Hand-over after the visit, for design.

The customer is a specialist maker of machine-building components that sells through dealers. It wants an electric rod actuator: a servo motor drives a rod straight out and back. Its users build assembly fixtures and small presses, and want to replace air cylinders where position and force must be set.

What it must do:
- Stroke 350 mm. Travel at 300 mm/s, and press with 588 N at 30 mm/s.
- Move 60 kg lying on the user's own guide, or 37 kg upright, accelerating at 5 m/s².
- Return to a position within 0.05 mm, and know its position after a power cut.
- Hold the upright load when power fails.
- The rod may turn by 1 degree either way at most.

Room and mass:
- Retracted, at most 620 mm long, 70 mm wide and 155 mm high; at most 6 kg, so that one fitter can place it.

What it must fit:
- Existing base plates: M6 screws in two rows 30 mm apart, at 25, 95 and 455 mm from the front face; two 5 mm locating pins at 60 mm, in the same rows. Rod axis 31 mm above the plate.
- Four M6 on a 40 mm square in the front face. The same square at the rear, for a steady bracket that takes no thrust.
- Male M14 x 1.5 rod end.
- The 4 mm round position switches that dealers stock.
- 200 V class servo amplifiers with 24 V for auxiliaries, in the user's cabinet.

Dry indoor halls with ordinary dust; two shifts a day, no greasing rounds.

Volume is 3,000 a year. It is a middle-priced product: dealers must be able to defend it against an air cylinder with valves, but nobody expects the cheapest.

The maker machines, grinds and assembles in house, and has the usual suppliers for sheet metal, castings, plastics, rubber, profiles, forgings, springs, heat treatment and coating.

## Design

**From 588 N to a motor**

Pressing sets the continuous force: 588 N, but only at 30 mm/s. Travel is lighter. 60 kg at 5 m/s² takes 300 N; 37 kg upright takes 363 N to hold and 37 x 14.8 = 548 N to accelerate upward.

A 200 W servo motor gives 0.64 N m rated and 1.9 N m peak. The choice is how far the rod moves in one motor turn. At 10 mm, 588 N would need 1.28 N m at 73 % efficiency, twice the rating. At 4 mm, 300 mm/s would need 4,500 rpm. I take 5 mm: 2π x 0.64 x 0.73 / 0.005 = 587 N, and 3,600 rpm for 300 mm/s. The same sum at peak gives about 1,740 N, and I size the load path for that.

A plain trapezoidal screw is cheaper, but at some 35 % efficiency it would need 1.3 N m while pressing. So it is a rolled ball screw, 12 mm in diameter with a lead of 4 mm, and a toothed belt that steps up from 30 to 24 teeth.

**Folding it into 620 mm**

Stroke, nut, bearings and front guide need a tube 476 mm long, and the rod end stands 42 mm ahead of it. With the 116 mm motor in line, that makes 634 mm before any coupling: too long. The motor beside the tube would make it about 118 mm wide. So the motor lies on top, its shaft pointing rearward, 58.43 mm above the screw, with 2.9 mm of air over the tube. A 66-tooth HTD 3M belt, 9 mm wide, joins the two at the rear. Its peak working pull is 1.9 / 0.0143 = 133 N.

The tube is a 6063-T6 profile, extruded and drawn over a plug, because its 38 mm bore is a running surface. Feet, switch grooves and keyways come with the section. It weighs about 1.7 kg; in steel it would weigh nearly 5 kg and break the mass limit. Both ends are bored to 45 mm for the front guide and the bearings.

**A long screw inside a hollow rod**

The nut sits in a turned aluminium piston, which pushes a hollow rod over the screw. The rod is 304 stainless tube, 20 mm inside and ground to 24.94 mm, with 0.02 mm of hard chrome. It runs in a bronze bush with 0.05 mm of play.

The screw turns at 4,500 rpm. Retracted, about 385 mm of it lies ahead of the nut. With a free tip its first critical speed would be 3.52 / 0.385² x 5,150 x 0.0101 / 4 = 309 rad/s, or 2,950 rpm. It would whip. A POM ring, snapped onto a stainless holder on the tip, therefore runs in the rod's bore with 0.4 mm of play.

Pushing with the rod out compresses about 403 mm of screw. On its 10.1 mm root, buckling with pinned ends comes at about 6,400 N, 3.7 times the peak.

The screw also tries to turn the rod, with up to 1.5 N m. A keyway in the rod would cut through the seal's track, so the keys are inside: two moulded POM half shoes on the piston run in keyways of the tube. The play of 0.15 mm a side at 20 mm from the axis allows 0.43 degrees each way, and I estimate 0.7 at the worst tolerances.

**Where the thrust goes**

A threaded retainer clamps the nut's steel body in the piston. 15 N m gives 15 / (0.2 x 0.027) = 2.8 kN, more than the peak while cold. The aluminium outgrows the steel nut by 0.005 mm per 10 K, and the clamp strains the two by only about 0.006 mm, so some 12 K of warming can free the nut. Before release the nut needs a steel piston, or a disc spring under the retainer that holds more than the peak. A 4 mm pin takes only its torque.

At the rear, the screw's 10 mm stub is bonded into a steel connecting shaft and pinned across. The bond bears 1,740 / (π x 10 x 17) = 3.3 MPa. Beside the pin hole the stub keeps 39 mm², so 45 MPa. The shaft runs in a preloaded pair of 7002 angular-contact bearings, which take push and pull without play. Their turned housing stands 0.04 mm proud of the tube, so the belt case's four M6 bolts always clamp it.

The smallest steel section in the pull path is the relief of the M8 stud behind the rod end: 6.2 mm, 30 mm², 58 MPa.

The pulley sits behind the bearing pair. A small 688 bearing in the rear plate carries about three quarters of the belt's pull (29.5 / 38.5). It floats 0.5 mm axially, so only the pair locates the screw.

**Making 3,000 a year**

Belt case and rear plate are die-cast in A380. They are thin shells full of bosses, and the volume pays for the dies; their walls have 1.5 degrees of draft or more, and seats, joint faces, dowel holes and threads are machined. Shoes, tip ring and the two TPU stop bumpers are injection moulded. Rod cover, bush, piston, housing, socket, rod end and threaded rings are turned; in cover and bush, bore and outside are cut in one chucking so that they run true. The pulleys are cut from toothed bar, so no teeth are machined. The motor pulley's two flanges are laser-cut. The motor adapter is milled.

Bought in are the motor with brake and absolute encoder, ball screw with nut, bearings, belt, seal, lock nut, retaining ring, breather, magnet and fasteners. The breather is needed because one stroke of the rod displaces about 170 cm³ of air, which would otherwise pass the bearings.

**Cables, assembly and service**

Nothing electric moves with the rod. Three keyed plugs on top of the motor carry power, brake and encoder, and their cables leave to the rear above the belt case.

The spindle is built on the bench: shaft onto screw, piston over the nut, tip ring, rod, bearing housing, lock nut, pulley and shoes. It slides into the tube from the rear. The front guide follows from the front and is held by a retaining ring. Then come belt case and motor. The motor slides 1.5 mm down from its middle position, which gives 3 mm of belt slack, so the belt goes straight on. The motor pulley's outer flange is screwed on afterwards. For a belt change, the rear plate and that flange come off, and the four adapter screws are loosened for slack. An upright load is propped or taken off first.

**Against the note**

- Stroke 350 mm: met, with 2 mm more at each end before the bumpers.
- 300 mm/s: to be tested. The ratio asks for 3,600 rpm, above the motor's rated 3,000 rpm, so full pressing force isn't offered there; holding 37 kg takes 0.40 N m.
- 588 N pressing: to be tested. The sum gives 587 N and rests on 73 % efficiency, so there is no continuous reserve. The motor needs more torque, unless the customer's presses prove short enough for its heating.
- 60 kg and 37 kg at 5 m/s²: met up to the rated 3,000 rpm, to be tested above it. The upright case needs about 0.9 N m with the turning parts, against 1.9 N m peak.
- Return within 0.05 mm: to be tested, since the encoder sits on the motor and belt and screw lie between.
- Position after a power cut: met, by the absolute encoder and a 3.6 V battery in the user's cabinet.
- Holding without power: to be tested. 37 kg asks 363 x 0.005 / 2π = 0.29 N m of the brake, before friction helps; its rated torque must come from the motor's maker. The brake acts through the belt, so a broken belt drops the load; people under it need a separate catch, and the manual must say so. Whether users will fit one is to be asked.
- Rod turning: met when new, 0.7 degrees at worst by estimate. Wear of the shoes adds to it and is to be tested.
- Size: met, 552 x 60 x 137 mm against 620 x 70 x 155 mm.
- Mass: met, 5.1 kg against 6 kg.
- Base plate, front and rear squares, rod end and supply: met, with M6 at 25, 95 and 455 mm in rows 30 mm apart, pins at 60 mm, axis at 31 mm, M6 on 40 mm squares, M14 x 1.5, 200 V and 24 V.
- Switches: they fit the grooves; whether the piston's magnet works them through the tube's wall is to be tested.
- Dry hall with dust: to be tested. The belt case has no gasket, and the four rear M6 holes open into it when unused (plugs for them aren't in the model yet), so this is no unit for coolant.
- Two shifts without greasing: to be tested. There is no grease point; fresh grease on the screw means taking the spindle out. The lives of screw, bearings and belt are still to be worked out from their ratings and the customer's strokes a day.
- Price: not costed.

Two limits belong in the catalogue. The rod carries no side load, so the payload needs its own guide. And the bumpers stand only 1 mm proud: 60 kg at 300 mm/s brings 2.7 J, or 2.7 kN on average over that millimetre, and the turning parts add to it. They are for slow overruns. A full-speed crash exceeds the 1,740 N that the load path is sized for: the bumpers must stand further proud, and it is still to be tested.

design.py (build123d, millimetres) builds the pieces and their assembly, and ends with product, the parts list, where each made piece names the folder of its shop programs. Its other words: bodies: what moves as one, the first standing still; joins: how the copies of a body hold; joints: a tree, each at 0 in the pose drawn; flexible: thin and springy; stops: copies that meet at the end of a range; couples: gears, screws, belts and cables; cables: drawn only; order: each copy with the way it comes from, and how far; show: about six seconds of the product at work; stands: false if it is held, hung or bolted down; mounted: what a wall, door or bench holds; set: formed after fitting; carries: the load of its use; yearly: how many are made in a year; spec: the ratings, loads, sizes and flows of such a product; drives: what moves each axis; tools: tool points with their payload; unit: two parts of one bought reducer or screw. Part 1 of 3:

FILE: design.py
"""Electric rod actuator, size 32: stroke 350, belt-driven ball screw, 200 W servo motor with brake on top."""

import math
from collections import namedtuple

from build123d import *


# Each piece is built along its own Z, which is the product's x; its X is across and its Y is up.
# Turned outlines are lists of (diameter, z).

STROKE = 350
OVERTRAVEL = 2  # at each end, up to the bumper
THRUST = 588  # newtons
AXIS_HEIGHT = 31
SCREW_LEAD = 4
LEAD_IN = 0.5
EDGE = 0.3
FINE_PITCH = 1
THREAD_RELIEF = 1.4  # a fine thread's relief and lead-in lie this far under its diameter
RELIEF_WIDTH = 2.5
TAP_DRILL = {3: 2.5, 4: 3.3, 5: 4.2, 6: 5, 8: 6.8}
PITCH = {2: 0.4, 3: 0.5, 4: 0.7, 5: 0.8, 6: 1, 8: 1.25}
CLEARANCE = {2: 2.2, 3: 3.4, 4: 4.5, 6: 6.6}
DRILL_POINT = 118

# Body tube
TUBE_LENGTH = STROKE + 126
TUBE_WIDTH = 51
TUBE_ROUND = 53
TUBE_FILLET = 1.5
TUBE_CORNER = 0.5
LOBE_R = 5.5
BOLT_SQUARE = 40
MOUNT_THREAD = 6
FRONT_TAP_DEPTH = 10
REAR_TAP_DEPTH = 12.5
FOOT_INNER, FOOT_OUTER, FOOT_ROOT, FOOT_CHAMFER = 11, 20, 9, 1
FOOT_ROWS = 30
FOOT_HOLES_AT = (25, 95, STROKE + 105)
FOOT_TAP_DEPTH = 8.5
LOCATOR_AT, LOCATOR_D, LOCATOR_SLOT, LOCATOR_DEPTH = 60, 5, 6, 5
SWITCH_D, SWITCH_MOUTH, SWITCH_X, SWITCH_Y = 4.2, 3, 23, -14.3  # groove for a 4 mm round auto switch
SWITCH_LIP_Y = -11
TUBE_BORE = 38  # the profile is drawn over a plug, as cylinder barrels are: bore +0.16/0, keyways +0.09/0
KEYWAY_WIDTH, KEYWAY_TOP = 10, 20.5
KEYWAY_MOUTH_R = 0.5  # clears the fillet at the root of a shoe's rail
BORE_LEAD_IN, KEYWAY_LEAD_R = 0.8, 2.5  # takes the piston and its shoes in from the rear
SEAT_D = 45
COVER_AT, COVER_LENGTH = 4.5, 25.5
RING_GROOVE_D, RING_GROOVE_WIDTH = 47.5, 1.85  # DIN 472, 45 x 1.75
REAR_SEAT_DEPTH = 31

# Breather between the feet: the 171 cm3 that a stroke displaces pass here, and not through the bearings
BREATHER_THREAD, BREATHER_SHANK, BREATHER_FLATS, BREATHER_HEAD, BREATHER_BORE = 5, 4, 8, 3.5, 2.5
BREATHER_SEAT, BREATHER_SEAT_D, BREATHER_AHEAD = 26, 13, 10

# Retaining ring, DIN 472 45 x 1.75, as fitted
RING_THICK, RING_BORE, RING_OFFSET = 1.75, 40.6, 0.9
RING_GAP, RING_LUG_R, RING_LUG_AT, RING_LUG_ANGLE, RING_HOLE = 4, 2.8, 19.9, 14.5, 2.5

# Rod cover, seal, bush and bumpers
COVER_D = 44.92
COVER_MOUTH, COVER_LIP, COVER_LAND = 26.8, 2, 26
SEAL_D, SEAL_WIDTH, SEAL_SQUEEZE = 33, 7, 0.4  # groove for a rod seal 25 x 33 x 7
BUSH_SEAT, BUSH_PRESS, BUSH_BORE, BUSH_LENGTH = 28, 0.05, 25.06, 12  # the bore closes to 25.03 when it is pressed in
BUMPER_D, BUMPER_BORE, BUMPER_THICK = 35, 27, 4
BUMPER_FLANGE_D, BUMPER_FLANGE = 36.8, 1.7
RECESS_DEPTH, RECESS_LIP_D, RECESS_GROOVE_D, RECESS_GROOVE = 3, 35.4, 37.2, 1.85

# Rod and rod end
ROD_D = 24.94  # 25 f7 over 0.02 of chrome
ROD_BORE = 20  # precision tube 25 x 2.5, drawn over a plug to within 0.15 and ground to h8 outside
ROD_THREAD, ROD_THREAD_DEPTH, ROD_CORE_DEPTH = 22, 11, 12.5  # the core of each thread is bored
SOCKET_OUT, SOCKET_LENGTH, SOCKET_D, SOCKET_COLLAR = 18.5, 14.5, 24.4, 2
SOCKET_FLATS, SOCKET_FLAT_LENGTH = 22, 10
SPIGOT_LENGTH = 10
SOCKET_THREAD, SOCKET_TAP_DEPTH, SOCKET_DRILL_DEPTH = 8, 13, 17
MALE_THREAD, MALE_PITCH, MALE_LENGTH, MALE_FLANGE = 14, 1.5, 23.5, 2  # M14 x 1.5 male rod end, ISO 261 fine
MALE_RELIEF_D = 11.8
STUD_LENGTH, STUD_RELIEF_D = 11, 6.2
NUT_FLATS, NUT_THICK, NUT_AT = 22, 8, -33.5

# Piston group
PISTON_D, PISTON_WAIST, PISTON_TAIL_D, PISTON_LAND, PISTON_BORE = 37, 34, 35.5, 3, 14
PISTON_VENT = 4  # the hollow rod breathes here, and not through the ball nut
MAGNET_BORE, MAGNET_D, MAGNET_WIDTH, MAGNET_ARC, MAGNET_GLUE = 31, 36.6, 7, 170, 0.1
SHOE_SEAT, SHOE_GROOVE, PEG_HOLE, PEG_PRESS, PEG_LENGTH, PEG_CORE = 33, 15, 4, 0.1, 4.3, 1.5
SHOE_D, SHOE_WIDTH, SHOE_PLAY, SHOE_SPLIT, SHOE_DRAFT, SHOE_LEAD_IN = 37.6, 36.9, 0.1, 2, 0.6, 0.8
KEY_PLAY, KEY_RAIL, KEY_ROOT_R = 0.3, 2.5, 0.6
BALL_NUT_D, BALL_NUT_LENGTH, BALL_NUT_PLAY, BALL_NUT_OUT = 24, 40, 0.03, 2.5
NUT_KEYWAY, NUT_KEYWAY_DEPTH, NUT_KEYWAY_LENGTH = 4, 2, 20
RETURN_D, RETURN_LENGTH, RETURN_SUNK = 19, 7, 0.5
NUT_PIN_LENGTH, NUT_PIN_ANGLE, NUT_PIN_PLAY = 6, 45, 0.03
RETAINER_THREAD, RETAINER_LENGTH, RETAINER_BORE, RETAINER_SUNK = 27, 7.5, 20, 0.5  # 15 N m clamp the nut with 2.8 kN

# Ball screw and its tip
SCREW_D, SCREW_TIP_D, SCREW_STUB_D, SCREW_STUB = 12, 8, 10, 17
TIP_PRESS = 0.03
STUB_PLAY = 0.03  # filled with retaining compound: 3.3 MPa of shear at the peak pull
SCREW_AT = 9.5
BALL_D, BALL_CIRCLE, BALL_PLAY, BALLS_A_TURN, BALL_TURNS = 2.38, 12.6, 0.05, 15, 3
HOLDER_LENGTH, HOLDER_HUB, HOLDER_FLANGE_D, HOLDER_BARB_D, HOLDER_RIM = 10, 16, 18.3, 17, 2
WEAR_D, WEAR_BORE, WEAR_WIDTH, WEAR_SLIT = 19.6, 16.2, 5.8, 1.5
WEAR_GATE_FLAT = 0.6  # sinks the gate's vestige under the running face

# Thrust bearings, housing and connecting shaft
THRUST_BORE, THRUST_D, THRUST_WIDTH = 15, 32, 9  # 7002
TAIL_BORE, TAIL_D, TAIL_WIDTH = 8, 16, 5  # 688
BEARING_PRESS = 0.009  # k6 seats
BEARING_SEAL, BEARING_SEAL_SUNK = 0.6, 0.3
HOUSING_D, HOUSING_SPIGOT_D = 44.95, 39.97
HOUSING_PROUD = 0.04  # longer than its seat, within 0.03, so that the case's four bolts always clamp it
HOUSING_SHOULDER, HOUSING_SHOULDER_D = 3, 27
STOPPER_THREAD, STOPPER_LENGTH, STOPPER_THREAD_LENGTH, STOPPER_NOSE_D = 35, 10, 6.5, 31.6
STOPPER_SLOT, STOPPER_SLOT_DEPTH = 4, 2
SHAFT_FLANGE_D, SHAFT_FLANGE = 19, 8
LOCK_THREAD, LOCK_RELIEF = 15, 2
LOCK_NUT_FLATS, LOCK_NUT_D, LOCK_NUT_FACE, LOCK_NUT_THICK = 22, 25, 20, 8  # RN15; 12 N m clamp the inner rings with 4 kN
SHAFT_SEAT_D, SHAFT_FLATS, SHAFT_PLAY = 12, 10, 0.03  # the flats drive the pulley, and take a spanner while the lock nut is tightened
TAIL_SHOULDER_D = 9.6
SHAFT_BORE_DEPTH = 20
CROSS_PIN_D, CROSS_PIN_LENGTH, CROSS_PIN_WALL, CROSS_PIN_SLIT, CROSS_PIN_SPRING = 4, 18, 0.8, 0.4, 0.04  # ISO 8752; it alone bears 11 kN

# Belt drive, HTD 3M (ISO 13050, type H)
BELT_PITCH, BELT_TEETH, BELT_WIDTH = 3, 66, 9
BELT_CORD, BELT_BACK, BELT_TOOTH, BELT_TOOTH_R, BELT_ROOT_R = 0.38, 0.8, 1.22, 0.87, 0.3
MOTOR_TEETH, SCREW_TEETH = 30, 24
GROOVE_DEPTH, GROOVE_R, GROOVE_TIP_R, FLANK_ANGLE = 1.28, 0.91, 0.3, 7
TEETH_AT, TEETH_WIDTH = TUBE_LENGTH + 15, 11
SCREW_HUB_D, MOTOR_HUB_D, MOTOR_HUB = 19, 23, 11
FLANGE_D, FLANGE_BORE, FLANGE_THICK, FLANGE_PLAY = 32, 24, 1, 0.1
STAKE_D, STAKE_HEIGHT = 25.2, 0.6
SET_SCREW, SET_SCREW_LENGTH, MOTOR_SET_AT = 4, 5, -6.5
END_THREAD, END_TAP_DEPTH = 4, 12

# Belt case; z from the tube's rear face
CASE_WIDTH, CASE_BOTTOM, CASE_TOP, CASE_R = 60, -30, 88, 5
CASE_FRONT, CASE_LENGTH = 11, 28
CASE_WALL = 3
OUTER_DRAFT, INNER_DRAFT, CAST_FILLET, SMALL_FILLET = 1.5, 3, 1, 0.6
CASE_SEAT_D, CASE_SEAT_DEPTH = 40, 4
CASE_THROAT, CASE_THROAT_AT = 46, 3.5
LEAD_NOTCH_D, LEAD_NOTCH_LENGTH, LEAD_NOTCH_X = 4, 5.5, 24.5  # lets a switch's lead out of its groove
LID_THREAD, LID_SCREW_X, LID_TAP_DEPTH, LID_BOSS_R = 4, 26, 11.5, 4
DOWEL_D, DOWEL_LENGTH, DOWEL_INSET, DOWEL_DEPTH, DOWEL_BOSS_R = 3, 8, 4, 5, 3
GUARD_WIDTH, GUARD_FROM, GUARD_TO, GUARD_WALL, GUARD_END = 15, 21.5, 32, 3.2, 24
REAMER_RUN_OUT = 0.6  # a dowel hole is drilled this much deeper than it is reamed
TENSION_TRAVEL = 3

# Rear plate; z from the joint face
PLATE_THICK, PLATE_WALL = 6, 2.5
PLATE_SINK_D, PLATE_SINK_DEPTH, PLATE_PAD_R = 9.5, 4, 6.8
PLATE_BOSS_D, PLATE_BOSS_OUT = 9.6, 4
TAIL_BOSS_D, TAIL_BOSS_OUT, TAIL_FLOAT = 21, 1, 0.5  # the tail bearing floats, and only the thrust pair locates the screw
DOWEL_PLAY = 0.2  # lets the plate centre itself on the tail bearing before it is screwed down

# Motor adapter; z from the motor's flange
ADAPTER_THICK, ADAPTER_R = 14, 4
PAD_HEIGHT, PAD_INSET, PAD_GAP, PAD_GAP_DEPTH, PAD_GAP_R = 3, 0.5, 24, 7, 3.5
ADAPTER_RECESS, ADAPTER_BORE, ADAPTER_SPIGOT_D, ADAPTER_SPIGOT = 3.2, 34, 38, 2.5
ADAPTER_THREAD, ADAPTER_SCREW_X, ADAPTER_SCREW_Y, ADAPTER_TAP_DEPTH = 4, 20, 18, 9.5
MOTOR_THREAD, MOTOR_PCD = 5, 70  # 60 mm servo flange: pilot 50, holes on a 70 circle, shaft 14 x 30

# Servo motor; z from its flange face, the encoder toward -z
MOTOR_SIZE, MOTOR_R, MOTOR_LENGTH, MOTOR_FLANGE, MOTOR_CHANNEL = 60, 3, 116, 7, 10.5
MOTOR_PILOT_D, MOTOR_PILOT, MOTOR_HOLE = 50, 3, 5.8
MOTOR_SHAFT_D, MOTOR_SHAFT, MOTOR_FLAT, MOTOR_FLAT_LENGTH = 14, 30, 6.5, 20
CAP_LENGTH, CAP_FOOT, CAP_FLAT, CAP_STEP, CAP_WALL, CAP_R = 22.5, 4.5, 24, 21.5, 2, 2.5
CAP_SCREW, CAP_THREAD, CAP_TAP_DEPTH = (25.5, 16.5), 3, 7
MOTOR_BORE, BRACKET_THICK = 52, 9
STATOR_FROM, STATOR_TO, STATOR_BORE, STATOR_SLOTS, STATOR_TOOTH, STATOR_YOKE = -37, -16, 28, 12, 4, 46
SLOT_MOUTH = 2  # parts the tips of the teeth, and lets the winding needle in
END_TURNS, ROTOR_CORE, ROTOR_D, ROTOR_POLES = 5, 22, 27, 10
FRONT_BEARING, FRONT_BEARING_AT = (15, 35, 11), -10  # 6202
REAR_BEARING, REAR_BEARING_AT = (10, 22, 6), -91.5  # 6900
BRAKE_D, BRAKE_BORE, BRAKE_BODY, BRAKE_PLATE, BRAKE_DISC_D, BRAKE_HUB = 48, 18, 16, 2.5, 40, 14
COIL_D, COIL_BORE, COIL_DEPTH = 41, 27, 12
BRAKE_GAP, BRAKE_SPRINGS, SPRING_D, SPRING_WIRE, SPRING_SUNK = 0.2, 4, 3.2, 0.5, 10
CODE_DISC_D, CODE_DISC_AT, BOARD_D, BOARD_AT, BOARD_THICK = 30, -101, 44, -106, 1.6

# Plugs on the motor: middle (x across, z along), body with its crown and ridge, nose and cable lengths, the cable's turn, and the corners with a screw
Plug = namedtuple("Plug", "x z width length height crown ridge nose cable turn ears")
POWER_PLUG = Plug(6, -40, 15, 21, 18, 6, 1, 9, 10, 5, ((-1, -1), (1, 1)))
BRAKE_PLUG = Plug(-14, -62, 13, 15, 15, 3, 0, 11, 12, 7, ((-1, -1), (1, 1)))
ENCODER_PLUG = Plug(-5, -103.5, 14, 19, 13.5, 4, 0, 10, 12, 12, ((1, -1), (1, 1)))
PLUG_NOSE_D, PLUG_CABLE_D, PLUG_SCREW, PLUG_EAR, PLUG_EAR_INSET = 11.5, 7, 2, 4.5, 2.3
PLUG_NECK_D, PLUG_NECK, PLUG_SLEEVE_D, PLUG_SLEEVE, PLUG_SEAM, PLUG_RIDGE_WIDTH = 10, 1.8, 9.5, 3, 0.4, 6
SOCKET_SIZE, SOCKET_RISE, SOCKET_SUNK = 6, 4, 2
LEAD_D, SIGNAL_D, LEAD_BEND = 1, 0.7, 3.2

# Places that follow from the sizes
MOTOR_PITCH_D, SCREW_PITCH_D = (teeth * BELT_PITCH / math.pi for teeth in (MOTOR_TEETH, SCREW_TEETH))
BELT_SPANS = BELT_PITCH * (BELT_TEETH - (MOTOR_TEETH + SCREW_TEETH) / 2)
CENTRES = round((BELT_SPANS + math.sqrt(BELT_SPANS**2 - 2 * (MOTOR_PITCH_D - SCREW_PITCH_D) ** 2)) / 4, 2)
MOTOR_HEIGHT = AXIS_HEIGHT + CENTRES
ADAPTER_SEAT = ADAPTER_THICK + PAD_HEIGHT
MOTOR_AT = TUBE_LENGTH + CASE_FRONT - ADAPTER_SEAT
PLATE_AT = TUBE_LENGTH + CASE_LENGTH
FRONT_SEAT_DEPTH = COVER_AT + COVER_LENGTH
HOUSING_AT = TUBE_LENGTH - REAR_SEAT_DEPTH
STOPPER_AT = HOUSING_AT + RECESS_DEPTH
THRUST_AT = STOPPER_AT + STOPPER_LENGTH
THRUST_END = THRUST_AT + 2 * THRUST_WIDTH
SHAFT_AT = THRUST_AT - SHAFT_FLANGE
TAIL_AT = PLATE_AT - TAIL_BOSS_OUT
FRONT_STOP = FRONT_SEAT_DEPTH - RECESS_DEPTH + BUMPER_THICK
REAR_STOP = STOPPER_AT - BUMPER_THICK
PISTON_AT = FRONT_STOP + STROKE + OVERTRAVEL
PISTON_LENGTH = REAR_STOP - OVERTRAVEL - PISTON_AT
RETAINER_Z = PISTON_LENGTH - RETAINER_SUNK - RETAINER_LENGTH
BALL_NUT_Z = RETAINER_Z - BALL_NUT_LENGTH
SHOE_Z = RETAINER_Z - BALL_NUT_OUT - SHOE_GROOVE
NUT_PIN_Z = SHOE_Z + NUT_KEYWAY
BREATHER_AT = HOUSING_AT - BREATHER_AHEAD
ROD_AT = SOCKET_LENGTH - SOCKET_OUT
ROD_LENGTH = PISTON_AT - ROD_AT
CASE_FLOOR = CASE_FRONT + CASE_WALL
CAP_AT = CAP_LENGTH - MOTOR_LENGTH
BRAKE_AT = CAP_AT + BRACKET_THICK
MOTOR_BOLT = MOTOR_PCD / 2 * math.cos(math.radians(45))

SQUARE_HOLES = [(sx * BOLT_SQUARE / 2, sy * BOLT_SQUARE / 2) for sx, sy in ((1, 1), (-1, 1), (-1, -1), (1, -1))]
LID_HOLES = [(LID_SCREW_X, 0), (LID_SCREW_X, CENTRES), (-LID_SCREW_X, CENTRES), (-LID_SCREW_X, 0)]
DOWEL_HOLES = [(0, CASE_BOTTOM + DOWEL_INSET), (0, CASE_TOP - DOWEL_INSET)]
ADAPTER_HOLES = [(sx * ADAPTER_SCREW_X, sy * ADAPTER_SCREW_Y) for sx, sy in ((1, 1), (-1, 1), (-1, -1), (1, -1))]
MOTOR_HOLES = [(-MOTOR_BOLT, MOTOR_BOLT), (MOTOR_BOLT, -MOTOR_BOLT)]
CAP_HOLES = [(-CAP_SCREW[0], CAP_SCREW[1]), (-CAP_SCREW[1], -CAP_SCREW[0]), (CAP_SCREW[0], -CAP_SCREW[1]), (CAP_SCREW[1], CAP_SCREW[0])]

FROM_BASE = (Align.CENTER, Align.CENTER, Align.MIN)
FROM_TOP = (Align.CENTER, Align.CENTER, Align.MAX)


def half_section(outside, bore=None):
    """The sketch of a turned piece, from its outline and its bore, both in rising z."""
    inside = bore or [(0, outside[0][1]), (0, outside[-1][1])]
    with BuildSketch(Plane.XZ) as section:
        Polygon(*[(d / 2, z) for d, z in inside[:1] + outside + inside[:0:-1]], align=None)
    return section.sketch


def barrel(d, start, end, first=LEAD_IN, last=LEAD_IN):
    """A plain outside diameter with a chamfer at either end."""
    return [(d - 2 * first, start)] * bool(first) + [(d, start + first), (d, end - last)] + [(d - 2 * last, end)] * bool(last)


def bored(d, start, end, first=LEAD_IN, last=LEAD_IN):
    """A plain bore with a chamfer at either mouth."""
    return [(d + 2 * first, start)] * bool(first) + [(d, start + first), (d, end - last)] + [(d + 2 * last, end)] * bool(last)


def threaded(d, start, end):
    """A fine male thread with its lead-in and run-out."""
    return barrel(d, start, end, THREAD_RELIEF / 2, THREAD_RELIEF / 2)


def drill_depth(thread, depth):
    """How deep the tap drill goes at its full diameter."""
    return depth + 2 * PITCH[thread]


def point_length(d):
    return d / 2 / math.tan(math.radians(DRILL_POINT / 2))


def tapped_hole(thread, depth, drilled=None):
    """A blind tapped hole, from z = 0 down, to be cut from a piece."""
    d, drilled = TAP_DRILL[thread], drilled or drill_depth(thread, depth)
    with BuildPart() as hole:
        revolve(half_section([(d, -drilled), (d, -depth), (thread, -depth), (thread, 0)], [(0, -drilled - point_length(d)), (0, 0)]), Axis.Z)
    return hole.part


def dowel_hole(d, depth):
    """A blind dowel hole with a flat floor and a lead-in, from z = 0 down."""
    with BuildPart() as hole:
        revolve(half_section(bored(d, -depth, 0, 0, EDGE)), Axis.Z)
    return hole.part


# ---------------------------------------------------------------- body tube

def tube_section():
    """The extruded profile."""
    half, floor = TUBE_WIDTH / 2, -AXIS_HEIGHT
    with BuildSketch() as section:
        Circle(TUBE_ROUND / 2)
        with Locations((0, half)):
            Rectangle(TUBE_WIDTH, half - floor, align=(Align.CENTER, Align.MAX), mode=Mode.INTERSECT)
        with Locations(*SQUARE_HOLES):
            Circle(LOBE_R)
        with Locations((0, SWITCH_LIP_Y)):
            Rectangle(TUBE_WIDTH, SWITCH_LIP_Y + BOLT_SQUARE / 2, align=(Align.CENTER, Align.MAX))
        for side in (1, -1):
            foot = [(FOOT_ROOT, -BOLT_SQUARE / 2), (FOOT_ROOT, -half + 1), (FOOT_INNER, floor), (FOOT_OUTER - FOOT_CHAMFER, floor),
                    (FOOT_OUTER, floor + FOOT_CHAMFER), (FOOT_OUTER + 1, -half + 1), (FOOT_OUTER + 1, -BOLT_SQUARE / 2)]
            Polygon(*[(side * x, y) for x, y in foot][::side], align=None)
        on_round = [v for v in section.vertices() if abs(math.hypot(v.X, v.Y) - TUBE_ROUND / 2) < 0.01]
        fillet([v for v in on_round if min(abs(v.X), abs(v.Y)) > FOOT_ROOT - 1 and abs(v.Y - SWITCH_LIP_Y) > 0.01], TUBE_FILLET)
        for side in (1, -1):
            with Locations((side * SWITCH_X, SWITCH_Y)):
                Circle(SWITCH_D / 2, mode=Mode.SUBTRACT)
            with Locations((side * half, SWITCH_Y)):
                Rectangle(2 * (half - SWITCH_X), SWITCH_MOUTH, mode=Mode.SUBTRACT)
        fillet([v for v in section.vertices() if abs(abs(v.X) - half) < 0.01 and SWITCH_Y - SWITCH_MOUTH < v.Y < SWITCH_LIP_Y + 0.01], TUBE_CORNER)
        Circle(TUBE_BORE / 2, mode=Mode.SUBTRACT)
        RectangleRounded(KEYWAY_WIDTH, 2 * KEYWAY_TOP, TUBE_CORNER, mode=Mode.SUBTRACT)
        fillet([v for v in section.vertices() if abs(math.hypot(v.X, v.Y) - TUBE_BORE / 2) < 0.01 and abs(abs(v.X) - KEYWAY_WIDTH / 2) < 0.01], KEYWAY_MOUTH_R)
    return section.sketch


FRONT_SEAT = [(SEAT_D + 2 * LEAD_IN, 0), (SEAT_D, LEAD_IN), (SEAT_D, COVER_AT - RING_GROOVE_WIDTH), (RING_GROOVE_D, COVER_AT - RING_GROOVE_WIDTH),
              (RING_GROOVE_D, COVER_AT), (SEAT_D, COVER_AT), (SEAT_D, FRONT_SEAT_DEPTH)]
REAR_SEAT = bored(SEAT_D, HOUSING_AT, TUBE_LENGTH, 0)


def keyway_outline(z, grow):
    """Both keyways, as the lead-in meets them at this height."""
    with BuildSketch(Plane.XY.offset(z)) as outline:
        RectangleRounded(KEYWAY_WIDTH + 2 * grow, 2 * (KEYWAY_TOP + grow), KEYWAY_LEAD_R + grow)
    return outline.sketch


def make_body_tube():
    with BuildPart() as tube:
        extrude(tube_section(), TUBE_LENGTH)
        revolve(half_section(FRONT_SEAT), Axis.Z, mode=Mode.SUBTRACT)
        revolve(half_section(REAR_SEAT), Axis.Z, mode=Mode.SUBTRACT)
        revolve(half_section([(TUBE_BORE - 2 * EDGE, HOUSING_AT - BORE_LEAD_IN - EDGE), (TUBE_BORE + 2 * BORE_LEAD_IN, HOUSING_AT)]), Axis.Z, mode=Mode.SUBTRACT)
        add(drafted(keyway_outline(HOUSING_AT, BORE_LEAD_IN), -BORE_LEAD_IN - EDGE, 45), mode=Mode.SUBTRACT)
        with Locations(*[Location((x, y, 0), (180, 0, 0)) for x, y in SQUARE_HOLES]):
            add(tapped_hole(MOUNT_THREAD, FRONT_TAP_DEPTH), mode=Mode.SUBTRACT)
        with Locations(*[(x, y, TUBE_LENGTH) for x, y in SQUARE_HOLES]):
            add(tapped_hole(MOUNT_THREAD, REAR_TAP_DEPTH), mode=Mode.SUBTRACT)
        with Locations(*[Location((side * FOOT_ROWS / 2, -AXIS_HEIGHT, z), (90, 0, 0)) for z in FOOT_HOLES_AT for side in (1, -1)]):
            add(tapped_hole(MOUNT_THREAD, FOOT_TAP_DEPTH), mode=Mode.SUBTRACT)
        with BuildSketch(Plane.XZ.offset(AXIS_HEIGHT)):
            with Locations((-FOOT_ROWS / 2, LOCATOR_AT)):
                Circle(LOCATOR_D / 2)
            with Locations((FOOT_ROWS / 2, LOCATOR_AT)):
                SlotOverall(LOCATOR_SLOT, LOCATOR_D)
        extrude(amount=-LOCATOR_DEPTH, mode=Mode.SUBTRACT)
        with Locations(Location((0, -BREATHER_SEAT, BREATHER_AT), (90, 0, 0))):
            Cylinder(BREATHER_SEAT_D / 2, BREATHER_HEAD, align=FROM_BASE, mode=Mode.SUBTRACT)
            Cylinder(BREATHER_THREAD / 2, BREATHER_SEAT - TUBE_BORE / 2, align=FROM_TOP, mode=Mode.SUBTRACT)
    return tube.part


def make_breather():
    """A brass body with a filter of sintered bronze in its head."""
    corners = BREATHER_FLATS / math.cos(math.radians(30))
    with BuildPart() as breather:
        with BuildSketch():
            RegularPolygon(corners / 2, 6)
        extrude(amount=BREATHER_HEAD - LEAD_IN)
        revolve(half_section([*shank(BREATHER_THREAD, BREATHER_SHANK), *barrel(BREATHER_FLATS - 1, 0, BREATHER_HEAD, 0, EDGE)]), Axis.Z)
        with Locations((0, 0, BREATHER_HEAD / 2)):
            Cylinder(BREATHER_BORE / 2, BREATHER_HEAD + BREATHER_SHANK, align=FROM_TOP, mode=Mode.SUBTRACT)
    return breather.part


# ---------------------------------------------------------------- front end

COVER_RECESS_Z = COVER_LENGTH - RECESS_DEPTH
BUSH_Z = COVER_RECESS_Z - BUSH_LENGTH
COVER_OUTSIDE = barrel(COVER_D, 0, COVER_LENGTH, EDGE, 2 * LEAD_IN)
COVER_BORE = [*bored(COVER_MOUTH, 0, COVER_LIP, EDGE, 0), *bored(SEAL_D, COVER_LIP, COVER_LIP + SEAL_WIDTH, 0, 0),
              *bored(COVER_LAND, COVER_LIP + SEAL_WIDTH, BUSH_Z, 0, 0), *bored(BUSH_SEAT, BUSH_Z, COVER_RECESS_Z, 0),
              *bored(RECESS_GROOVE_D, COVER_RECESS_Z, COVER_RECESS_Z + RECESS_GROOVE, 0, 0), *bored(RECESS_LIP_D, COVER_RECESS_Z + RECESS_GROOVE, COVER_LENGTH, 0)]


def make_rod_cover():
    with BuildPart() as cover:
        revolve(half_section(COVER_OUTSIDE, COVER_BORE), Axis.Z)
    return cover.part


BUSH_OUTSIDE = barrel(BUSH_SEAT + BUSH_PRESS, 0, BUSH_LENGTH, LEAD_IN, EDGE)
BUSH_INSIDE = bored(BUSH_BORE, 0, BUSH_LENGTH, EDGE, LEAD_IN)


def make_bush():
    with BuildPart() as bush:
        revolve(half_section(BUSH_OUTSIDE, BUSH_INSIDE), Axis.Z)
    return bush.part


def make_bumper():
    """Its flange snaps behind the lip of the rod cover or of the bearing housing."""
    outside = [*barrel(BUMPER_FLANGE_D, 0, BUMPER_FLANGE, LEAD_IN, 0), *barrel(BUMPER_D, BUMPER_FLANGE, BUMPER_THICK, 0)]
    with BuildPart() as bumper:
        revolve(half_section(outside, [(BUMPER_BORE + 0.4, 0), (BUMPER_BORE, BUMPER_THICK)]), Axis.Z)
    return bumper.part


def make_rod_seal():
    """A U-cup with a wiper lip that stands out through the cover's mouth."""
    lip, heel, middle = ROD_D - 2 * SEAL_SQUEEZE, ROD_D + 1.2, (SEAL_D + ROD_D) / 2
    outside = [(ROD_D + 0.8, -COVER_LIP), (COVER_MOUTH - 0.2, 0), (SEAL_D - 0.4, 0), (SEAL_D + SEAL_SQUEEZE, SEAL_WIDTH - 1), (SEAL_D - 0.4, SEAL_WIDTH),
               (middle + 1.6, SEAL_WIDTH), (middle + 0.6, SEAL_WIDTH / 2), (middle - 0.6, SEAL_WIDTH / 2), (middle - 1.6, SEAL_WIDTH)]
    with BuildPart() as seal:
        revolve(half_section(outside, [(lip, -COVER_LIP), (heel, 1), (heel, SEAL_WIDTH / 2), (lip, SEAL_WIDTH - 1), (ROD_D + 0.6, SEAL_WIDTH)]), Axis.Z)
    return seal.part


def make_retaining_ring():
    lugs = [(side * RING_LUG_AT * math.sin(math.radians(RING_LUG_ANGLE)), -RING_LUG_AT * math.cos(math.radians(RING_LUG_ANGLE))) for side in (1, -1)]
    with BuildPart() as ring:
        with BuildSketch():
            Circle(RING_GROOVE_D / 2)
            with Locations((0, -RING_OFFSET)):
                Circle(RING_BORE / 2, mode=Mode.SUBTRACT)
            with Locations(*lugs):
                Circle(RING_LUG_R)
                Circle(RING_HOLE / 2, mode=Mode.SUBTRACT)
            Rectangle(RING_GAP + 2 * LEAD_IN, RING_GROOVE_D, align=(Align.CENTER, Align.MAX), mode=Mode.SUBTRACT)
        extrude(amount=RING_THICK)
    return ring.part


# ---------------------------------------------------------------- rod group

ROD_OUTSIDE = barrel(ROD_D, 0, ROD_LENGTH, EDGE, EDGE)
ROD_CORE = ROD_THREAD - FINE_PITCH
ROD_MOUTH = [*bored(ROD_THREAD, 0, ROD_THREAD_DEPTH, EDGE, 0), *bored(ROD_CORE, ROD_THREAD_DEPTH, ROD_CORE_DEPTH, 0, 0), (ROD_BORE, ROD_CORE_DEPTH + LEAD_IN)]
ROD_INSIDE = [*ROD_MOUTH, *[(d, ROD_LENGTH - z) for d, z in ROD_MOUTH[::-1]]]


def make_rod():
    with BuildPart() as rod:
        revolve(half_section(ROD_OUTSIDE, ROD_INSIDE), Axis.Z)
    return rod.part


SOCKET_END = SOCKET_LENGTH + SPIGOT_LENGTH
SOCKET_HEAD = [*barrel(SOCKET_D, 0, SOCKET_LENGTH - SOCKET_COLLAR - LEAD_IN, LEAD_IN, 0), *barrel(ROD_D, SOCKET_LENGTH - SOCKET_COLLAR, SOCKET_LENGTH, 0, EDGE)]
SOCKET_OUTSIDE = [*SOCKET_HEAD, *barrel(ROD_THREAD - THREAD_RELIEF, SOCKET_LENGTH, SOCKET_LENGTH + RELIEF_WIDTH, 0, 0),
                  *barrel(ROD_THREAD, SOCKET_LENGTH + RELIEF_WIDTH, SOCKET_END, 0, THREAD_RELIEF / 2)]


def make_socket():
    with BuildPart() as socket:
        revolve(half_section(SOCKET_OUTSIDE), Axis.Z)
        with BuildSketch():
            Circle(ROD_D)
            Rectangle(SOCKET_FLATS, SOCKET_FLATS, mode=Mode.SUBTRACT)
        extrude(amount=SOCKET_FLAT_LENGTH, mode=Mode.SUBTRACT)
        with Locations(Rotation(180, 0, 0)):
            add(tapped_hole(SOCKET_THREAD, SOCKET_TAP_DEPTH, SOCKET_DRILL_DEPTH), mode=Mode.SUBTRACT)
    return socket.part


MALE_SHANK = MALE_LENGTH - MALE_FLANGE
MALE_OUTSIDE = [*barrel(MALE_THREAD, 0, MALE_SHANK - RELIEF_WIDTH, (MALE_THREAD - MALE_RELIEF_D) / 2, 0), *barrel(MALE_RELIEF_D, MALE_SHANK - RELIEF_WIDTH, MALE_SHANK, 0, 0),
                *barrel(SOCKET_D, MALE_SHANK, MALE_LENGTH, EDGE, EDGE), *barrel(STUD_RELIEF_D, MALE_LENGTH, MALE_LENGTH + RELIEF_WIDTH, 0, 0),
                *barrel(SOCKET_THREAD, MALE_LENGTH + RELIEF_WIDTH, MALE_LENGTH + STUD_LENGTH, 0, (SOCKET_THREAD - STUD_RELIEF_D) / 2)]


def make_male_adapter():
    with BuildPart() as adapter:
        revolve(half_section(MALE_OUTSIDE), Axis.Z)
        Box(SOCKET_FLATS, 2 * SOCKET_D, MALE_LENGTH + STUD_LENGTH, align=FROM_BASE, mode=Mode.INTERSECT)
    return adapter.part


def make_rod_nut():
    corners = NUT_FLATS / math.cos(math.radians(30))
    bevel = (corners - NUT_FLATS + 1) / 2 * math.tan(math.radians(30))
    outside = [(NUT_FLATS - 0.5, 0), (corners + 0.5, bevel), (corners + 0.5, NUT_THICK - bevel), (NUT_FLATS - 0.5, NUT_THICK)]
    with BuildPart() as nut:
        with BuildSketch():
            RegularPolygon(corners / 2, 6, rotation=30)
        extrude(amount=NUT_THICK)
        revolve(half_section(outside, bored(MALE_THREAD, 0, NUT_THICK)), Axis.Z, mode=Mode.INTERSECT)
    return nut.part


MAGNET_SEAT = MAGNET_BORE - MAGNET_GLUE
MAGNET_END = PISTON_LAND + MAGNET_WIDTH + 2 * MAGNET_GLUE
VENT_Z = (PISTON_LAND + MAGNET_END) / 2
WAIST_END = SHOE_Z - PISTON_LAND
PEG_Z = SHOE_Z + SHOE_GROOVE / 2
PISTON_OUTSIDE = [*barrel(ROD_THREAD, -SPIGOT_LENGTH, -RELIEF_WIDTH, THREAD_RELIEF / 2, 0), *barrel(ROD_THREAD - THREAD_RELIEF, -RELIEF_WIDTH, 0, 0, 0),
                  *barrel(PISTON_D, 0, PISTON_LAND, LEAD_IN, 0), *barrel(MAGNET_SEAT, PISTON_LAND, MAGNET_END, 0, 0),
                  *barrel(PISTON_D, MAGNET_END, MAGNET_END + PISTON_LAND, 0, 0), *barrel(PISTON_WAIST, MAGNET_END + PISTON_LAND, WAIST_END, 0, 0),
                  *barrel(PISTON_D, WAIST_END, SHOE_Z, 0, 0), *barrel(SHOE_SEAT, SHOE_Z, SHOE_Z + SHOE_GROOVE, 0, 0),
                  *barrel(PISTON_TAIL_D, SHOE_Z + SHOE_GROOVE, PISTON_LENGTH, 0)]
NUT_SEAT_END = RETAINER_Z - BALL_NUT_OUT
RETAINER_RELIEF_D = RETAINER_THREAD + 0.4
PISTON_INSIDE = [*bored(PISTON_BORE, -SPIGOT_LENGTH, BALL_NUT_Z, LEAD_IN, 0), *bored(BALL_NUT_D + BALL_NUT_PLAY, BALL_NUT_Z, NUT_SEAT_END, 0),
                 *bored(RETAINER_RELIEF_D, NUT_SEAT_END, NUT_SEAT_END + RELIEF_WIDTH, 0, 0), *bored(RETAINER_THREAD, NUT_SEAT_END + RELIEF_WIDTH, PISTON_LENGTH, 0, EDGE)]
NUT_PIN_FOOT = BALL_NUT_D / 2 - NUT_KEYWAY_DEPTH


def radial(z, turn=0.0, r=0.0):
    """A place at this height and radius whose Z points outward: straight up, or turned from there about the axis."""
    return Rotation(0, 0, turn) * Location((0, r, z), (-90, 0, 0))


def make_piston():
    with BuildPart() as piston:
        revolve(half_section(PISTON_OUTSIDE, PISTON_INSIDE), Axis.Z)
        with Locations(radial(PEG_Z)):
            Hole(PEG_HOLE / 2)
        with Locations(radial(NUT_PIN_Z, NUT_PIN_ANGLE)):
            Cylinder((NUT_KEYWAY + NUT_PIN_PLAY) / 2, PISTON_D, align=FROM_BASE, mode=Mode.SUBTRACT)
        with Locations(radial(VENT_Z)):
            Cylinder(PISTON_VENT / 2, PISTON_D, align=FROM_BASE, mode=Mode.SUBTRACT)
    return piston.part


RETAINER_OUTSIDE = threaded(RETAINER_THREAD, 0, RETAINER_LENGTH)
RETAINER_INSIDE = bored(RETAINER_BORE, 0, RETAINER_LENGTH, EDGE, EDGE)


def make_nut_retainer():
    """It clamps the ball nut's steel body against the piston's shoulder, so that push and pull both pass on the axis."""
    with BuildPart() as retainer:
        revolve(half_section(RETAINER_OUTSIDE, RETAINER_INSIDE), Axis.Z)
        Box(2 * RETAINER_THREAD, STOPPER_SLOT, STOPPER_SLOT_DEPTH, align=FROM_BASE, mode=Mode.SUBTRACT)
    return retainer.part


PEG_CORE_AT = radial(0, 0, (SHOE_SEAT - PEG_LENGTH) / 2)


def make_rotation_stopper():
    """A half shoe: it bears in the tube's bore, its peg is pressed into the piston, and its two rails run on the flanks of a keyway."""
    key, top, half = KEYWAY_WIDTH - KEY_PLAY, KEYWAY_TOP - LEAD_IN, SHOE_GROOVE / 2 - SHOE_PLAY
    lean = (top - SHOE_SPLIT) * math.tan(math.radians(SHOE_DRAFT))
    with BuildPart() as shoe:
        revolve(half_section(barrel(SHOE_D, -half, half, SHOE_LEAD_IN, SHOE_LEAD_IN)), Axis.Z)
        with BuildSketch(Plane.XZ) as rails:
            with GridLocations(key - KEY_RAIL, 1, 2, 1):
                Rectangle(KEY_RAIL, 2 * (half - SHOE_LEAD_IN - EDGE))
            chamfer([v for v in rails.vertices() if abs(v.X) > key / 2 - EDGE], SHOE_LEAD_IN)
        extrude(amount=-top)
        fillet([e for e in shoe.edges().filter_by(Axis.Z) if abs(math.hypot(e.center().X, e.center().Y) - SHOE_D / 2) < 0.01 and abs(e.center().X) < key], KEY_ROOT_R)
        Cylinder(SHOE_SEAT / 2, SHOE_GROOVE, mode=Mode.SUBTRACT)
        with BuildSketch(Plane.YZ):
            Polygon((SHOE_SPLIT, -half), (top, lean - half), (top, half - lean), (SHOE_SPLIT, half), align=None)
        extrude(amount=SHOE_WIDTH / 2, both=True, mode=Mode.INTERSECT)
        with Locations(radial(0, 0, SHOE_SEAT / 2 - PEG_LENGTH)):
            Cylinder((PEG_HOLE + PEG_PRESS) / 2, PEG_LENGTH + LEAD_IN, align=FROM_BASE)
        chamfer(shoe.faces().filter_by(Plane.XZ).filter_by(lambda face: len(face.edges()) == 1).edges(), LEAD_IN)
        with Locations(PEG_CORE_AT):
            Cylinder(PEG_CORE / 2, SHOE_D, align=FROM_BASE, mode=Mode.SUBTRACT)
    return shoe.part


def make_magnet():
    with BuildPart() as magnet:
        revolve(half_section(barrel(MAGNET_D, 0, MAGNET_WIDTH, 0, 0), bored(MAGNET_BORE, 0, MAGNET_WIDTH, 0, 0)), Axis.Z, MAGNET_ARC)
    return magnet.part


# ---------------------------------------------------------------- screw group

SCREW_LENGTH = SHAFT_AT - SCREW_AT


def rolled_turn():
    """One lead of the screw, with its right-hand ball track."""
    with BuildPart() as track:
        with BuildLine():
            Helix(SCREW_LEAD, SCREW_LEAD, BALL_CIRCLE / 2)
        with BuildSketch(Plane.XZ):
            with Locations((BALL_CIRCLE / 2, 0)):
                Circle(BALL_D / 2 + BALL_PLAY)
        sweep(is_frenet=True)
    with BuildPart() as turn:
        Cylinder(SCREW_D / 2, SCREW_LEAD, align=FROM_BASE)
        with Locations(*[(0, 0, k * SCREW_LEAD) for k in (-1, 0, 1)]):
            add(track.part, mode=Mode.SUBTRACT)
    return turn.part


def make_ball_screw():
    """The two machined ends, each with one turn of the track, and the turns between them knitted into one solid."""
    turn = rolled_turn()
    first, *between, last = [Pos(0, 0, HOLDER_LENGTH + k * SCREW_LEAD) for k in range(math.ceil((SCREW_LENGTH - HOLDER_LENGTH) / SCREW_LEAD))]
    with BuildPart() as tip:
        revolve(half_section(barrel(SCREW_TIP_D + TIP_PRESS, 0, HOLDER_LENGTH, LEAD_IN, 0)), Axis.Z)
        add(first * turn, clean=False)
    with BuildPart() as stub:
        add(last * turn, clean=False)
        split(bisect_by=Plane.XY.offset(SCREW_LENGTH), keep=Keep.BOTTOM)
        revolve(half_section(barrel(SCREW_STUB_D - STUB_PLAY, SCREW_LENGTH, SCREW_LENGTH + SCREW_STUB, 0)), Axis.Z)
        with Locations((0, 0, SCREW_LENGTH + SHAFT_FLANGE / 2)):
            Cylinder(CROSS_PIN_D / 2, SCREW_D, rotation=(90, 0, 0), mode=Mode.SUBTRACT)
    skin = turn.faces().filter_by(GeomType.PLANE, reverse=True)
    return Solid(Shell([*tip.faces().sort_by(Axis.Z)[:-1], *[place * face for place in between for face in skin], *stub.faces().sort_by(Axis.Z)[1:]]))


def make_ball_nut():
    """The steel body with its keyway and its loaded balls, which lie in the screw's track."""
    cap = RETURN_SUNK + RETURN_LENGTH
    bore = [*bored(RETURN_D, 0, cap, 0, 0), *bored(BALL_CIRCLE + 2 * EDGE, cap, BALL_NUT_LENGTH - cap, 0, 0), *bored(RETURN_D, BALL_NUT_LENGTH - cap, BALL_NUT_LENGTH, 0, 0)]
    along_track = PISTON_AT + BALL_NUT_Z - SCREW_AT - HOLDER_LENGTH
    heights = [BALL_NUT_LENGTH / 2 + SCREW_LEAD * (k / BALLS_A_TURN - BALL_TURNS / 2) for k in range(BALLS_A_TURN * BALL_TURNS)]
    with BuildPart() as nut:
        revolve(half_section(barrel(BALL_NUT_D, 0, BALL_NUT_LENGTH, EDGE, EDGE), bore), Axis.Z)
        with BuildSketch(radial(BALL_NUT_LENGTH / 2, NUT_PIN_ANGLE, NUT_PIN_FOOT)):
            SlotOverall(NUT_KEYWAY_LENGTH, NUT_KEYWAY + NUT_PIN_PLAY, rotation=90)
        extrude(amount=2 * NUT_KEYWAY_DEPTH, mode=Mode.SUBTRACT)
        with Locations(*[Rotation(0, 0, 360 * (along_track + z) / SCREW_LEAD) * Location((BALL_CIRCLE / 2, 0, z)) for z in heights]):
            Sphere(BALL_D / 2)
    return nut.part


def make_ball_return():
    """The resin cap that turns the balls round. It lies sunk in each end of the nut, and takes no thrust."""
    with BuildPart() as cap:
        revolve(half_section(barrel(RETURN_D + 0.05, 0, RETURN_LENGTH, EDGE, EDGE), bored(SCREW_D + 0.4, 0, RETURN_LENGTH, EDGE, 0)), Axis.Z)
    return cap.part


HOLDER_OUTSIDE = [(HOLDER_HUB - LEAD_IN, 0), (HOLDER_BARB_D, HOLDER_RIM - LEAD_IN), (HOLDER_BARB_D, HOLDER_RIM),
                  *barrel(HOLDER_HUB, HOLDER_RIM, HOLDER_LENGTH - HOLDER_RIM, 0, 0), *barrel(HOLDER_FLANGE_D, HOLDER_LENGTH - HOLDER_RIM, HOLDER_LENGTH, 0, EDGE)]
HOLDER_INSIDE = bored(SCREW_TIP_D, 0, HOLDER_LENGTH, EDGE, LEAD_IN)


def make_wear_ring_holder():
    with BuildPart() as holder:
        revolve(half_section(HOLDER_OUTSIDE, HOLDER_INSIDE), Axis.Z)
    return holder.part


def make_wear_ring():
    with BuildPart() as ring:
        revolve(half_section(barrel(WEAR_D, 0, WEAR_WIDTH, 0, LEAD_IN), bored(WEAR_BORE, 0, WEAR_WIDTH, 0, 0)), Axis.Z)
        Box(WEAR_SLIT, WEAR_D, WEAR_WIDTH, align=(Align.CENTER, Align.MIN, Align.MIN), mode=Mode.SUBTRACT)
        split(bisect_by=Plane.YZ.offset(WEAR_D / 2 - WEAR_GATE_FLAT), keep=Keep.BOTTOM)
    return ring.part


JOURNAL_END = THRUST_END - SHAFT_AT - LEAD_IN
SHAFT_THREAD_END = THRUST_END - SHAFT_AT + LOCK_NUT_THICK + LEAD_IN
SHAFT_SEAT_END = TEETH_AT + TEETH_WIDTH - SHAFT_AT
TAIL_Z = TAIL_AT - SHAFT_AT
SHAFT_LENGTH = TAIL_Z + TAIL_WIDTH - LEAD_IN
SHAFT_OUTSIDE = [*barrel(SHAFT_FLANGE_D, 0, SHAFT_FLANGE, LEAD_IN, 0), *barrel(THRUST_BORE + BEARING_PRESS, SHAFT_FLANGE, JOURNAL_END, 0),
                 *barrel(LOCK_THREAD - THREAD_RELIEF, JOURNAL_END, JOURNAL_END + LOCK_RELIEF, 0, 0), *barrel(LOCK_THREAD, JOURNAL_END + LOCK_RELIEF, SHAFT_THREAD_END, 0, THREAD_RELIEF / 2),
                 *barrel(SHAFT_SEAT_D - SHAFT_PLAY, SHAFT_THREAD_END, SHAFT_SEAT_END, 0), *barrel(TAIL_SHOULDER_D, SHAFT_SEAT_END, TAIL_Z, 0, 0),
                 *barrel(TAIL_BORE + BEARING_PRESS, TAIL_Z, SHAFT_LENGTH, 0)]
SHAFT_SOCKET = [*bored(SCREW_STUB_D, 0, SHAFT_BORE_DEPTH, EDGE, 0)]


def make_connecting_shaft():
    with BuildPart() as shaft:
        revolve(half_section(SHAFT_OUTSIDE, [*SHAFT_SOCKET, (0, SHAFT_BORE_DEPTH + point_length(SCREW_STUB_D)), (0, SHAFT_LENGTH)]), Axis.Z)
        with Locations((0, 0, SHAFT_FLANGE / 2)):
            Cylinder(CROSS_PIN_D / 2, 2 * SHAFT_FLANGE_D, rotation=(90, 0, 0), mode=Mode.SUBTRACT)
        with BuildSketch(Plane.XY.offset(SHAFT_THREAD_END)):
            Circle(LOCK_THREAD)
            Rectangle(2 * LOCK_THREAD, SHAFT_FLATS - SHAFT_PLAY, mode=Mode.SUBTRACT)
        extrude(amount=SHAFT_SEAT_END - SHAFT_THREAD_END, mode=Mode.SUBTRACT)
    return shaft.part


def make_lock_nut():
    """Its nose bears on the inner ring alone."""
    # Its own locking screw and copper pad are left out
    outside = [*barrel(LOCK_NUT_FACE, 0, LEAD_IN, 0, 0), *barrel(LOCK_NUT_D, LEAD_IN, LOCK_NUT_THICK, EDGE, EDGE)]
    with BuildPart() as nut:
        revolve(half_section(outside, bored(LOCK_THREAD, 0, LOCK_NUT_THICK, EDGE, EDGE)), Axis.Z)
        Box(LOCK_NUT_FLATS, LOCK_NUT_FLATS, LOCK_NUT_THICK, align=FROM_BASE, mode=Mode.INTERSECT)
    return nut.part


HOUSING_SEAT_END = THRUST_END - HOUSING_AT
HOUSING_LENGTH = HOUSING_SEAT_END + HOUSING_SHOULDER
HOUSING_STEP = REAR_SEAT_DEPTH + HOUSING_PROUD
HOUSING_THREAD_END = RECESS_DEPTH + STOPPER_THREAD_LENGTH
HOUSING_OUTSIDE = [*barrel(HOUSING_D, 0, HOUSING_STEP, LEAD_IN, EDGE), *barrel(HOUSING_SPIGOT_D, HOUSING_STEP, HOUSING_LENGTH, 0, EDGE)]
HOUSING_INSIDE = [*bored(RECESS_LIP_D, 0, RECESS_DEPTH - RECESS_GROOVE, LEAD_IN, 0), *bored(RECESS_GROOVE_D, RECESS_DEPTH - RECESS_GROOVE, RECESS_DEPTH, 0, 0),
                  *bored(STOPPER_THREAD, RECESS_DEPTH, HOUSING_THREAD_END, 0, 0), *bored(RECESS_LIP_D, HOUSING_THREAD_END, HOUSING_THREAD_END + RELIEF_WIDTH, 0, 0),
                  *bored(THRUST_D, HOUSING_THREAD_END + RELIEF_WIDTH, HOUSING_SEAT_END, LEAD_IN, 0), *bored(HOUSING_SHOULDER_D, HOUSING_SEAT_END, HOUSING_LENGTH, 0, EDGE)]


def make_bearing_housing():
    """It is clamped between the tube's shoulder and the belt case, which its spigot centres."""
    with BuildPart() as housing:
        revolve(half_section(HOUSING_OUTSIDE, HOUSING_INSIDE), Axis.Z)
    return housing.part


STOPPER_OUTSIDE = [*threaded(STOPPER_THREAD, 0, STOPPER_THREAD_LENGTH), *barrel(STOPPER_NOSE_D, STOPPER_THREAD_LENGTH, STOPPER_LENGTH, 0, EDGE)]
STOPPER_INSIDE = bored(HOUSING_SHOULDER_D, 0, STOPPER_LENGTH, EDGE, EDGE)


def make_bearing_stopper():
    with BuildPart() as stopper:
        revolve(half_section(STOPPER_OUTSIDE, STOPPER_INSIDE), Axis.Z)
        Box(2 * STOPPER_THREAD, STOPPER_SLOT, STOPPER_SLOT_DEPTH, align=FROM_BASE, mode=Mode.SUBTRACT)
    return stopper.part


def make_bearing_outer(bore, d, width):
    """The outer ring with its two seals."""
    pitch, ball = (bore + d) / 2, 0.28 * (d - bore)
    with BuildPart() as ring:
        revolve(half_section(barrel(d, 0, width, EDGE, EDGE), bored(pitch + 0.7 * ball, 0, width, 0, 0)), Axis.Z)
        with Locations((0, 0, width / 2)):
            Torus(pitch / 2, ball / 2 + 0.03, mode=Mode.SUBTRACT)
        for z in (BEARING_SEAL_SUNK, width - BEARING_SEAL_SUNK - BEARING_SEAL):
            revolve(half_section(barrel(pitch + ball, z, z + BEARING_SEAL, 0, 0), bored(pitch - 0.7 * ball + 0.06, z, z + BEARING_SEAL, 0, 0)), Axis.Z)
    return ring.part

def make_bearing_inner(bore, d, width):
    """The inner ring with its balls."""
    # The cage is left out, and both shoulders have one height
    pitch, ball = (bore + d) / 2, 0.28 * (d - bore)
    with BuildPart() as ring:
        revolve(half_section(barrel(pitch - 0.7 * ball, 0, width, 0, 0), bored(bore, 0, width, EDGE, EDGE)), Axis.Z)
        with Locations((0, 0, width / 2)), PolarLocations(pitch / 2, 12):
            Sphere(ball / 2)
    return ring.part


# ---------------------------------------------------------------- belt drive

def pulley_d(teeth):
    return round(teeth * BELT_PITCH / math.pi - 2 * BELT_CORD, 2)


def round_tooth(height, radius, blend, rim=None):
    """A belt tooth or a pulley groove, pointing toward -X from its land: a straight land, or a rim of this radius."""
    lean = math.radians(FLANK_ANGLE)
    centre, along, across = Vector(radius - height, 0), Vector(math.cos(lean), math.sin(lean)), Vector(-math.sin(lean), math.cos(lean))
    start = centre + across * (radius + blend)
    if rim:
        reach = start + Vector(rim, 0)
        flank = math.sqrt((rim - blend) ** 2 - reach.dot(across) ** 2) - reach.dot(along)
        out = (reach + along * flank).normalized()
    else:
        flank, out = (-blend - start.X) / along.X, Vector(1, 0)
    low, high, land = centre + across * radius, centre + across * radius + along * flank, start + along * flank + out * blend
    with BuildSketch() as tooth:
        with BuildLine():
            RadiusArc((-height, 0), low, radius)
            Line(low, high)
            RadiusArc(high, land, -blend)
            Polyline(land, (blend, land.Y), (blend, 0))
            mirror(about=Plane.XZ)
        make_face()
    return tooth.sketch


def toothed_section(teeth):
    """The section of the toothed bar that a pulley is cut from; one groove is straight up."""
    rim = pulley_d(teeth) / 2
    groove = round_tooth(GROOVE_DEPTH, GROOVE_R, GROOVE_TIP_R, rim)
    with BuildSketch() as section:
        Circle(rim)
        with PolarLocations(rim, teeth, 90):
            add(groove, mode=Mode.SUBTRACT)
    return section.sketch


SCREW_PULLEY_AT = SHAFT_AT + SHAFT_THREAD_END
SCREW_HUB = TEETH_AT - SCREW_PULLEY_AT
PULLEY_LENGTH = SCREW_HUB + TEETH_WIDTH
SCREW_SET_AT = SCREW_HUB / 2
SCREW_PULLEY_OUTSIDE = [*barrel(SCREW_HUB_D, 0, SCREW_HUB, EDGE, 0), *barrel(pulley_d(SCREW_TEETH) + 2 * EDGE, SCREW_HUB, PULLEY_LENGTH, 0, 2 * EDGE)]


def driving_bore():
    """The screw pulley's bore, with its two flats."""
    with BuildSketch() as bore:
        Circle(SHAFT_SEAT_D / 2)
        Rectangle(2 * SHAFT_SEAT_D, SHAFT_FLATS, mode=Mode.INTERSECT)
    return bore.sketch


def make_screw_pulley():
    """The flats in its bore carry the torque; a set screw in its hub takes up their play and holds it against the shaft's shoulder."""
    with BuildPart() as pulley:
        extrude(toothed_section(SCREW_TEETH), PULLEY_LENGTH)
        revolve(half_section(SCREW_PULLEY_OUTSIDE), Axis.Z, mode=Mode.INTERSECT)
        extrude(driving_bore(), PULLEY_LENGTH, mode=Mode.SUBTRACT)
        revolve(half_section([(SHAFT_SEAT_D + 2 * EDGE, 0), (SHAFT_FLATS - 2 * EDGE, (SHAFT_SEAT_D - SHAFT_FLATS) / 2 + 2 * EDGE)]), Axis.Z, mode=Mode.SUBTRACT)
        with Locations(radial(SCREW_SET_AT)):
            Cylinder(SET_SCREW / 2, SCREW_HUB_D, align=FROM_BASE, mode=Mode.SUBTRACT)
    return pulley.part


MOTOR_SHAFT_END = MOTOR_AT + MOTOR_SHAFT - TEETH_AT
MOTOR_PULLEY_BORE = MOTOR_SHAFT_D + 0.02
MOTOR_PULLEY_INSIDE = [*bored(MOTOR_PULLEY_BORE, -MOTOR_HUB, MOTOR_SHAFT_END, LEAD_IN, 0), *bored(CLEARANCE[END_THREAD], MOTOR_SHAFT_END, TEETH_WIDTH, 0, 0)]
MOTOR_SET_SCREWS = ((0, MOTOR_FLAT), (90, MOTOR_SHAFT_D / 2))
STAKE_LIP = round(STAKE_HEIGHT * (STAKE_D**2 - MOTOR_HUB_D**2) / (FLANGE_BORE**2 - MOTOR_HUB_D**2), 2)


def motor_pulley_outside(staked):
    """The flange's seat stands proud of the flange until it is staked down onto it."""
    lip_d, lip = (STAKE_D, STAKE_HEIGHT) if staked else (FLANGE_BORE, STAKE_LIP)
    return [*barrel(MOTOR_HUB_D, -MOTOR_HUB, -FLANGE_THICK - lip, EDGE, 0), (lip_d, -FLANGE_THICK - lip), *[(lip_d, -FLANGE_THICK), (FLANGE_BORE, -FLANGE_THICK)] * staked,
            (FLANGE_BORE, 0), *barrel(pulley_d(MOTOR_TEETH) + 2 * EDGE, 0, TEETH_WIDTH, 0, 2 * EDGE)]


def make_motor_pulley(staked=True):
    """It stops on the end of the motor's shaft; two set screws in its hub, one on the flat, bear 8 N m."""
    with BuildPart() as pulley:
        extrude(Plane.XY.offset(-MOTOR_HUB) * toothed_section(MOTOR_TEETH), MOTOR_HUB + TEETH_WIDTH)
        revolve(half_section(motor_pulley_outside(staked), MOTOR_PULLEY_INSIDE), Axis.Z, mode=Mode.INTERSECT)
        with Locations(*[radial(MOTOR_SET_AT, turn) for turn, _ in MOTOR_SET_SCREWS]):
            Cylinder(SET_SCREW / 2, MOTOR_HUB_D, align=FROM_BASE, mode=Mode.SUBTRACT)
    return pulley.part


def make_pulley_flange():
    with BuildPart() as flange:
        Cylinder(FLANGE_D / 2, FLANGE_THICK, align=FROM_BASE)
        Hole((FLANGE_BORE + FLANGE_PLAY) / 2)
    return flange.part


def make_end_flange():
    """It is screwed on after the belt, which so slides straight onto both pulleys."""
    with BuildPart() as flange:
        Cylinder(FLANGE_D / 2, FLANGE_THICK, align=FROM_BASE)
        Hole((END_THREAD + 2 * FLANGE_PLAY) / 2)
    return flange.part


def belt_loop(offset):
    """The area inside a line that runs at this distance outside the belt's cords."""
    small, large = SCREW_PITCH_D / 2 + offset, MOTOR_PITCH_D / 2 + offset
    sin = (large - small) / CENTRES
    cos = math.sqrt(1 - sin**2)
    with BuildSketch() as loop:
        with BuildLine():
            upper = ThreePointArc((large * cos, CENTRES - large * sin), (0, CENTRES + large), (-large * cos, CENTRES - large * sin))
            lower = ThreePointArc((-small * cos, -small * sin), (0, -small), (small * cos, -small * sin))
            Line(upper @ 1, lower @ 0)
            Line(lower @ 1, upper @ 0)
        make_face()
    return loop.sketch
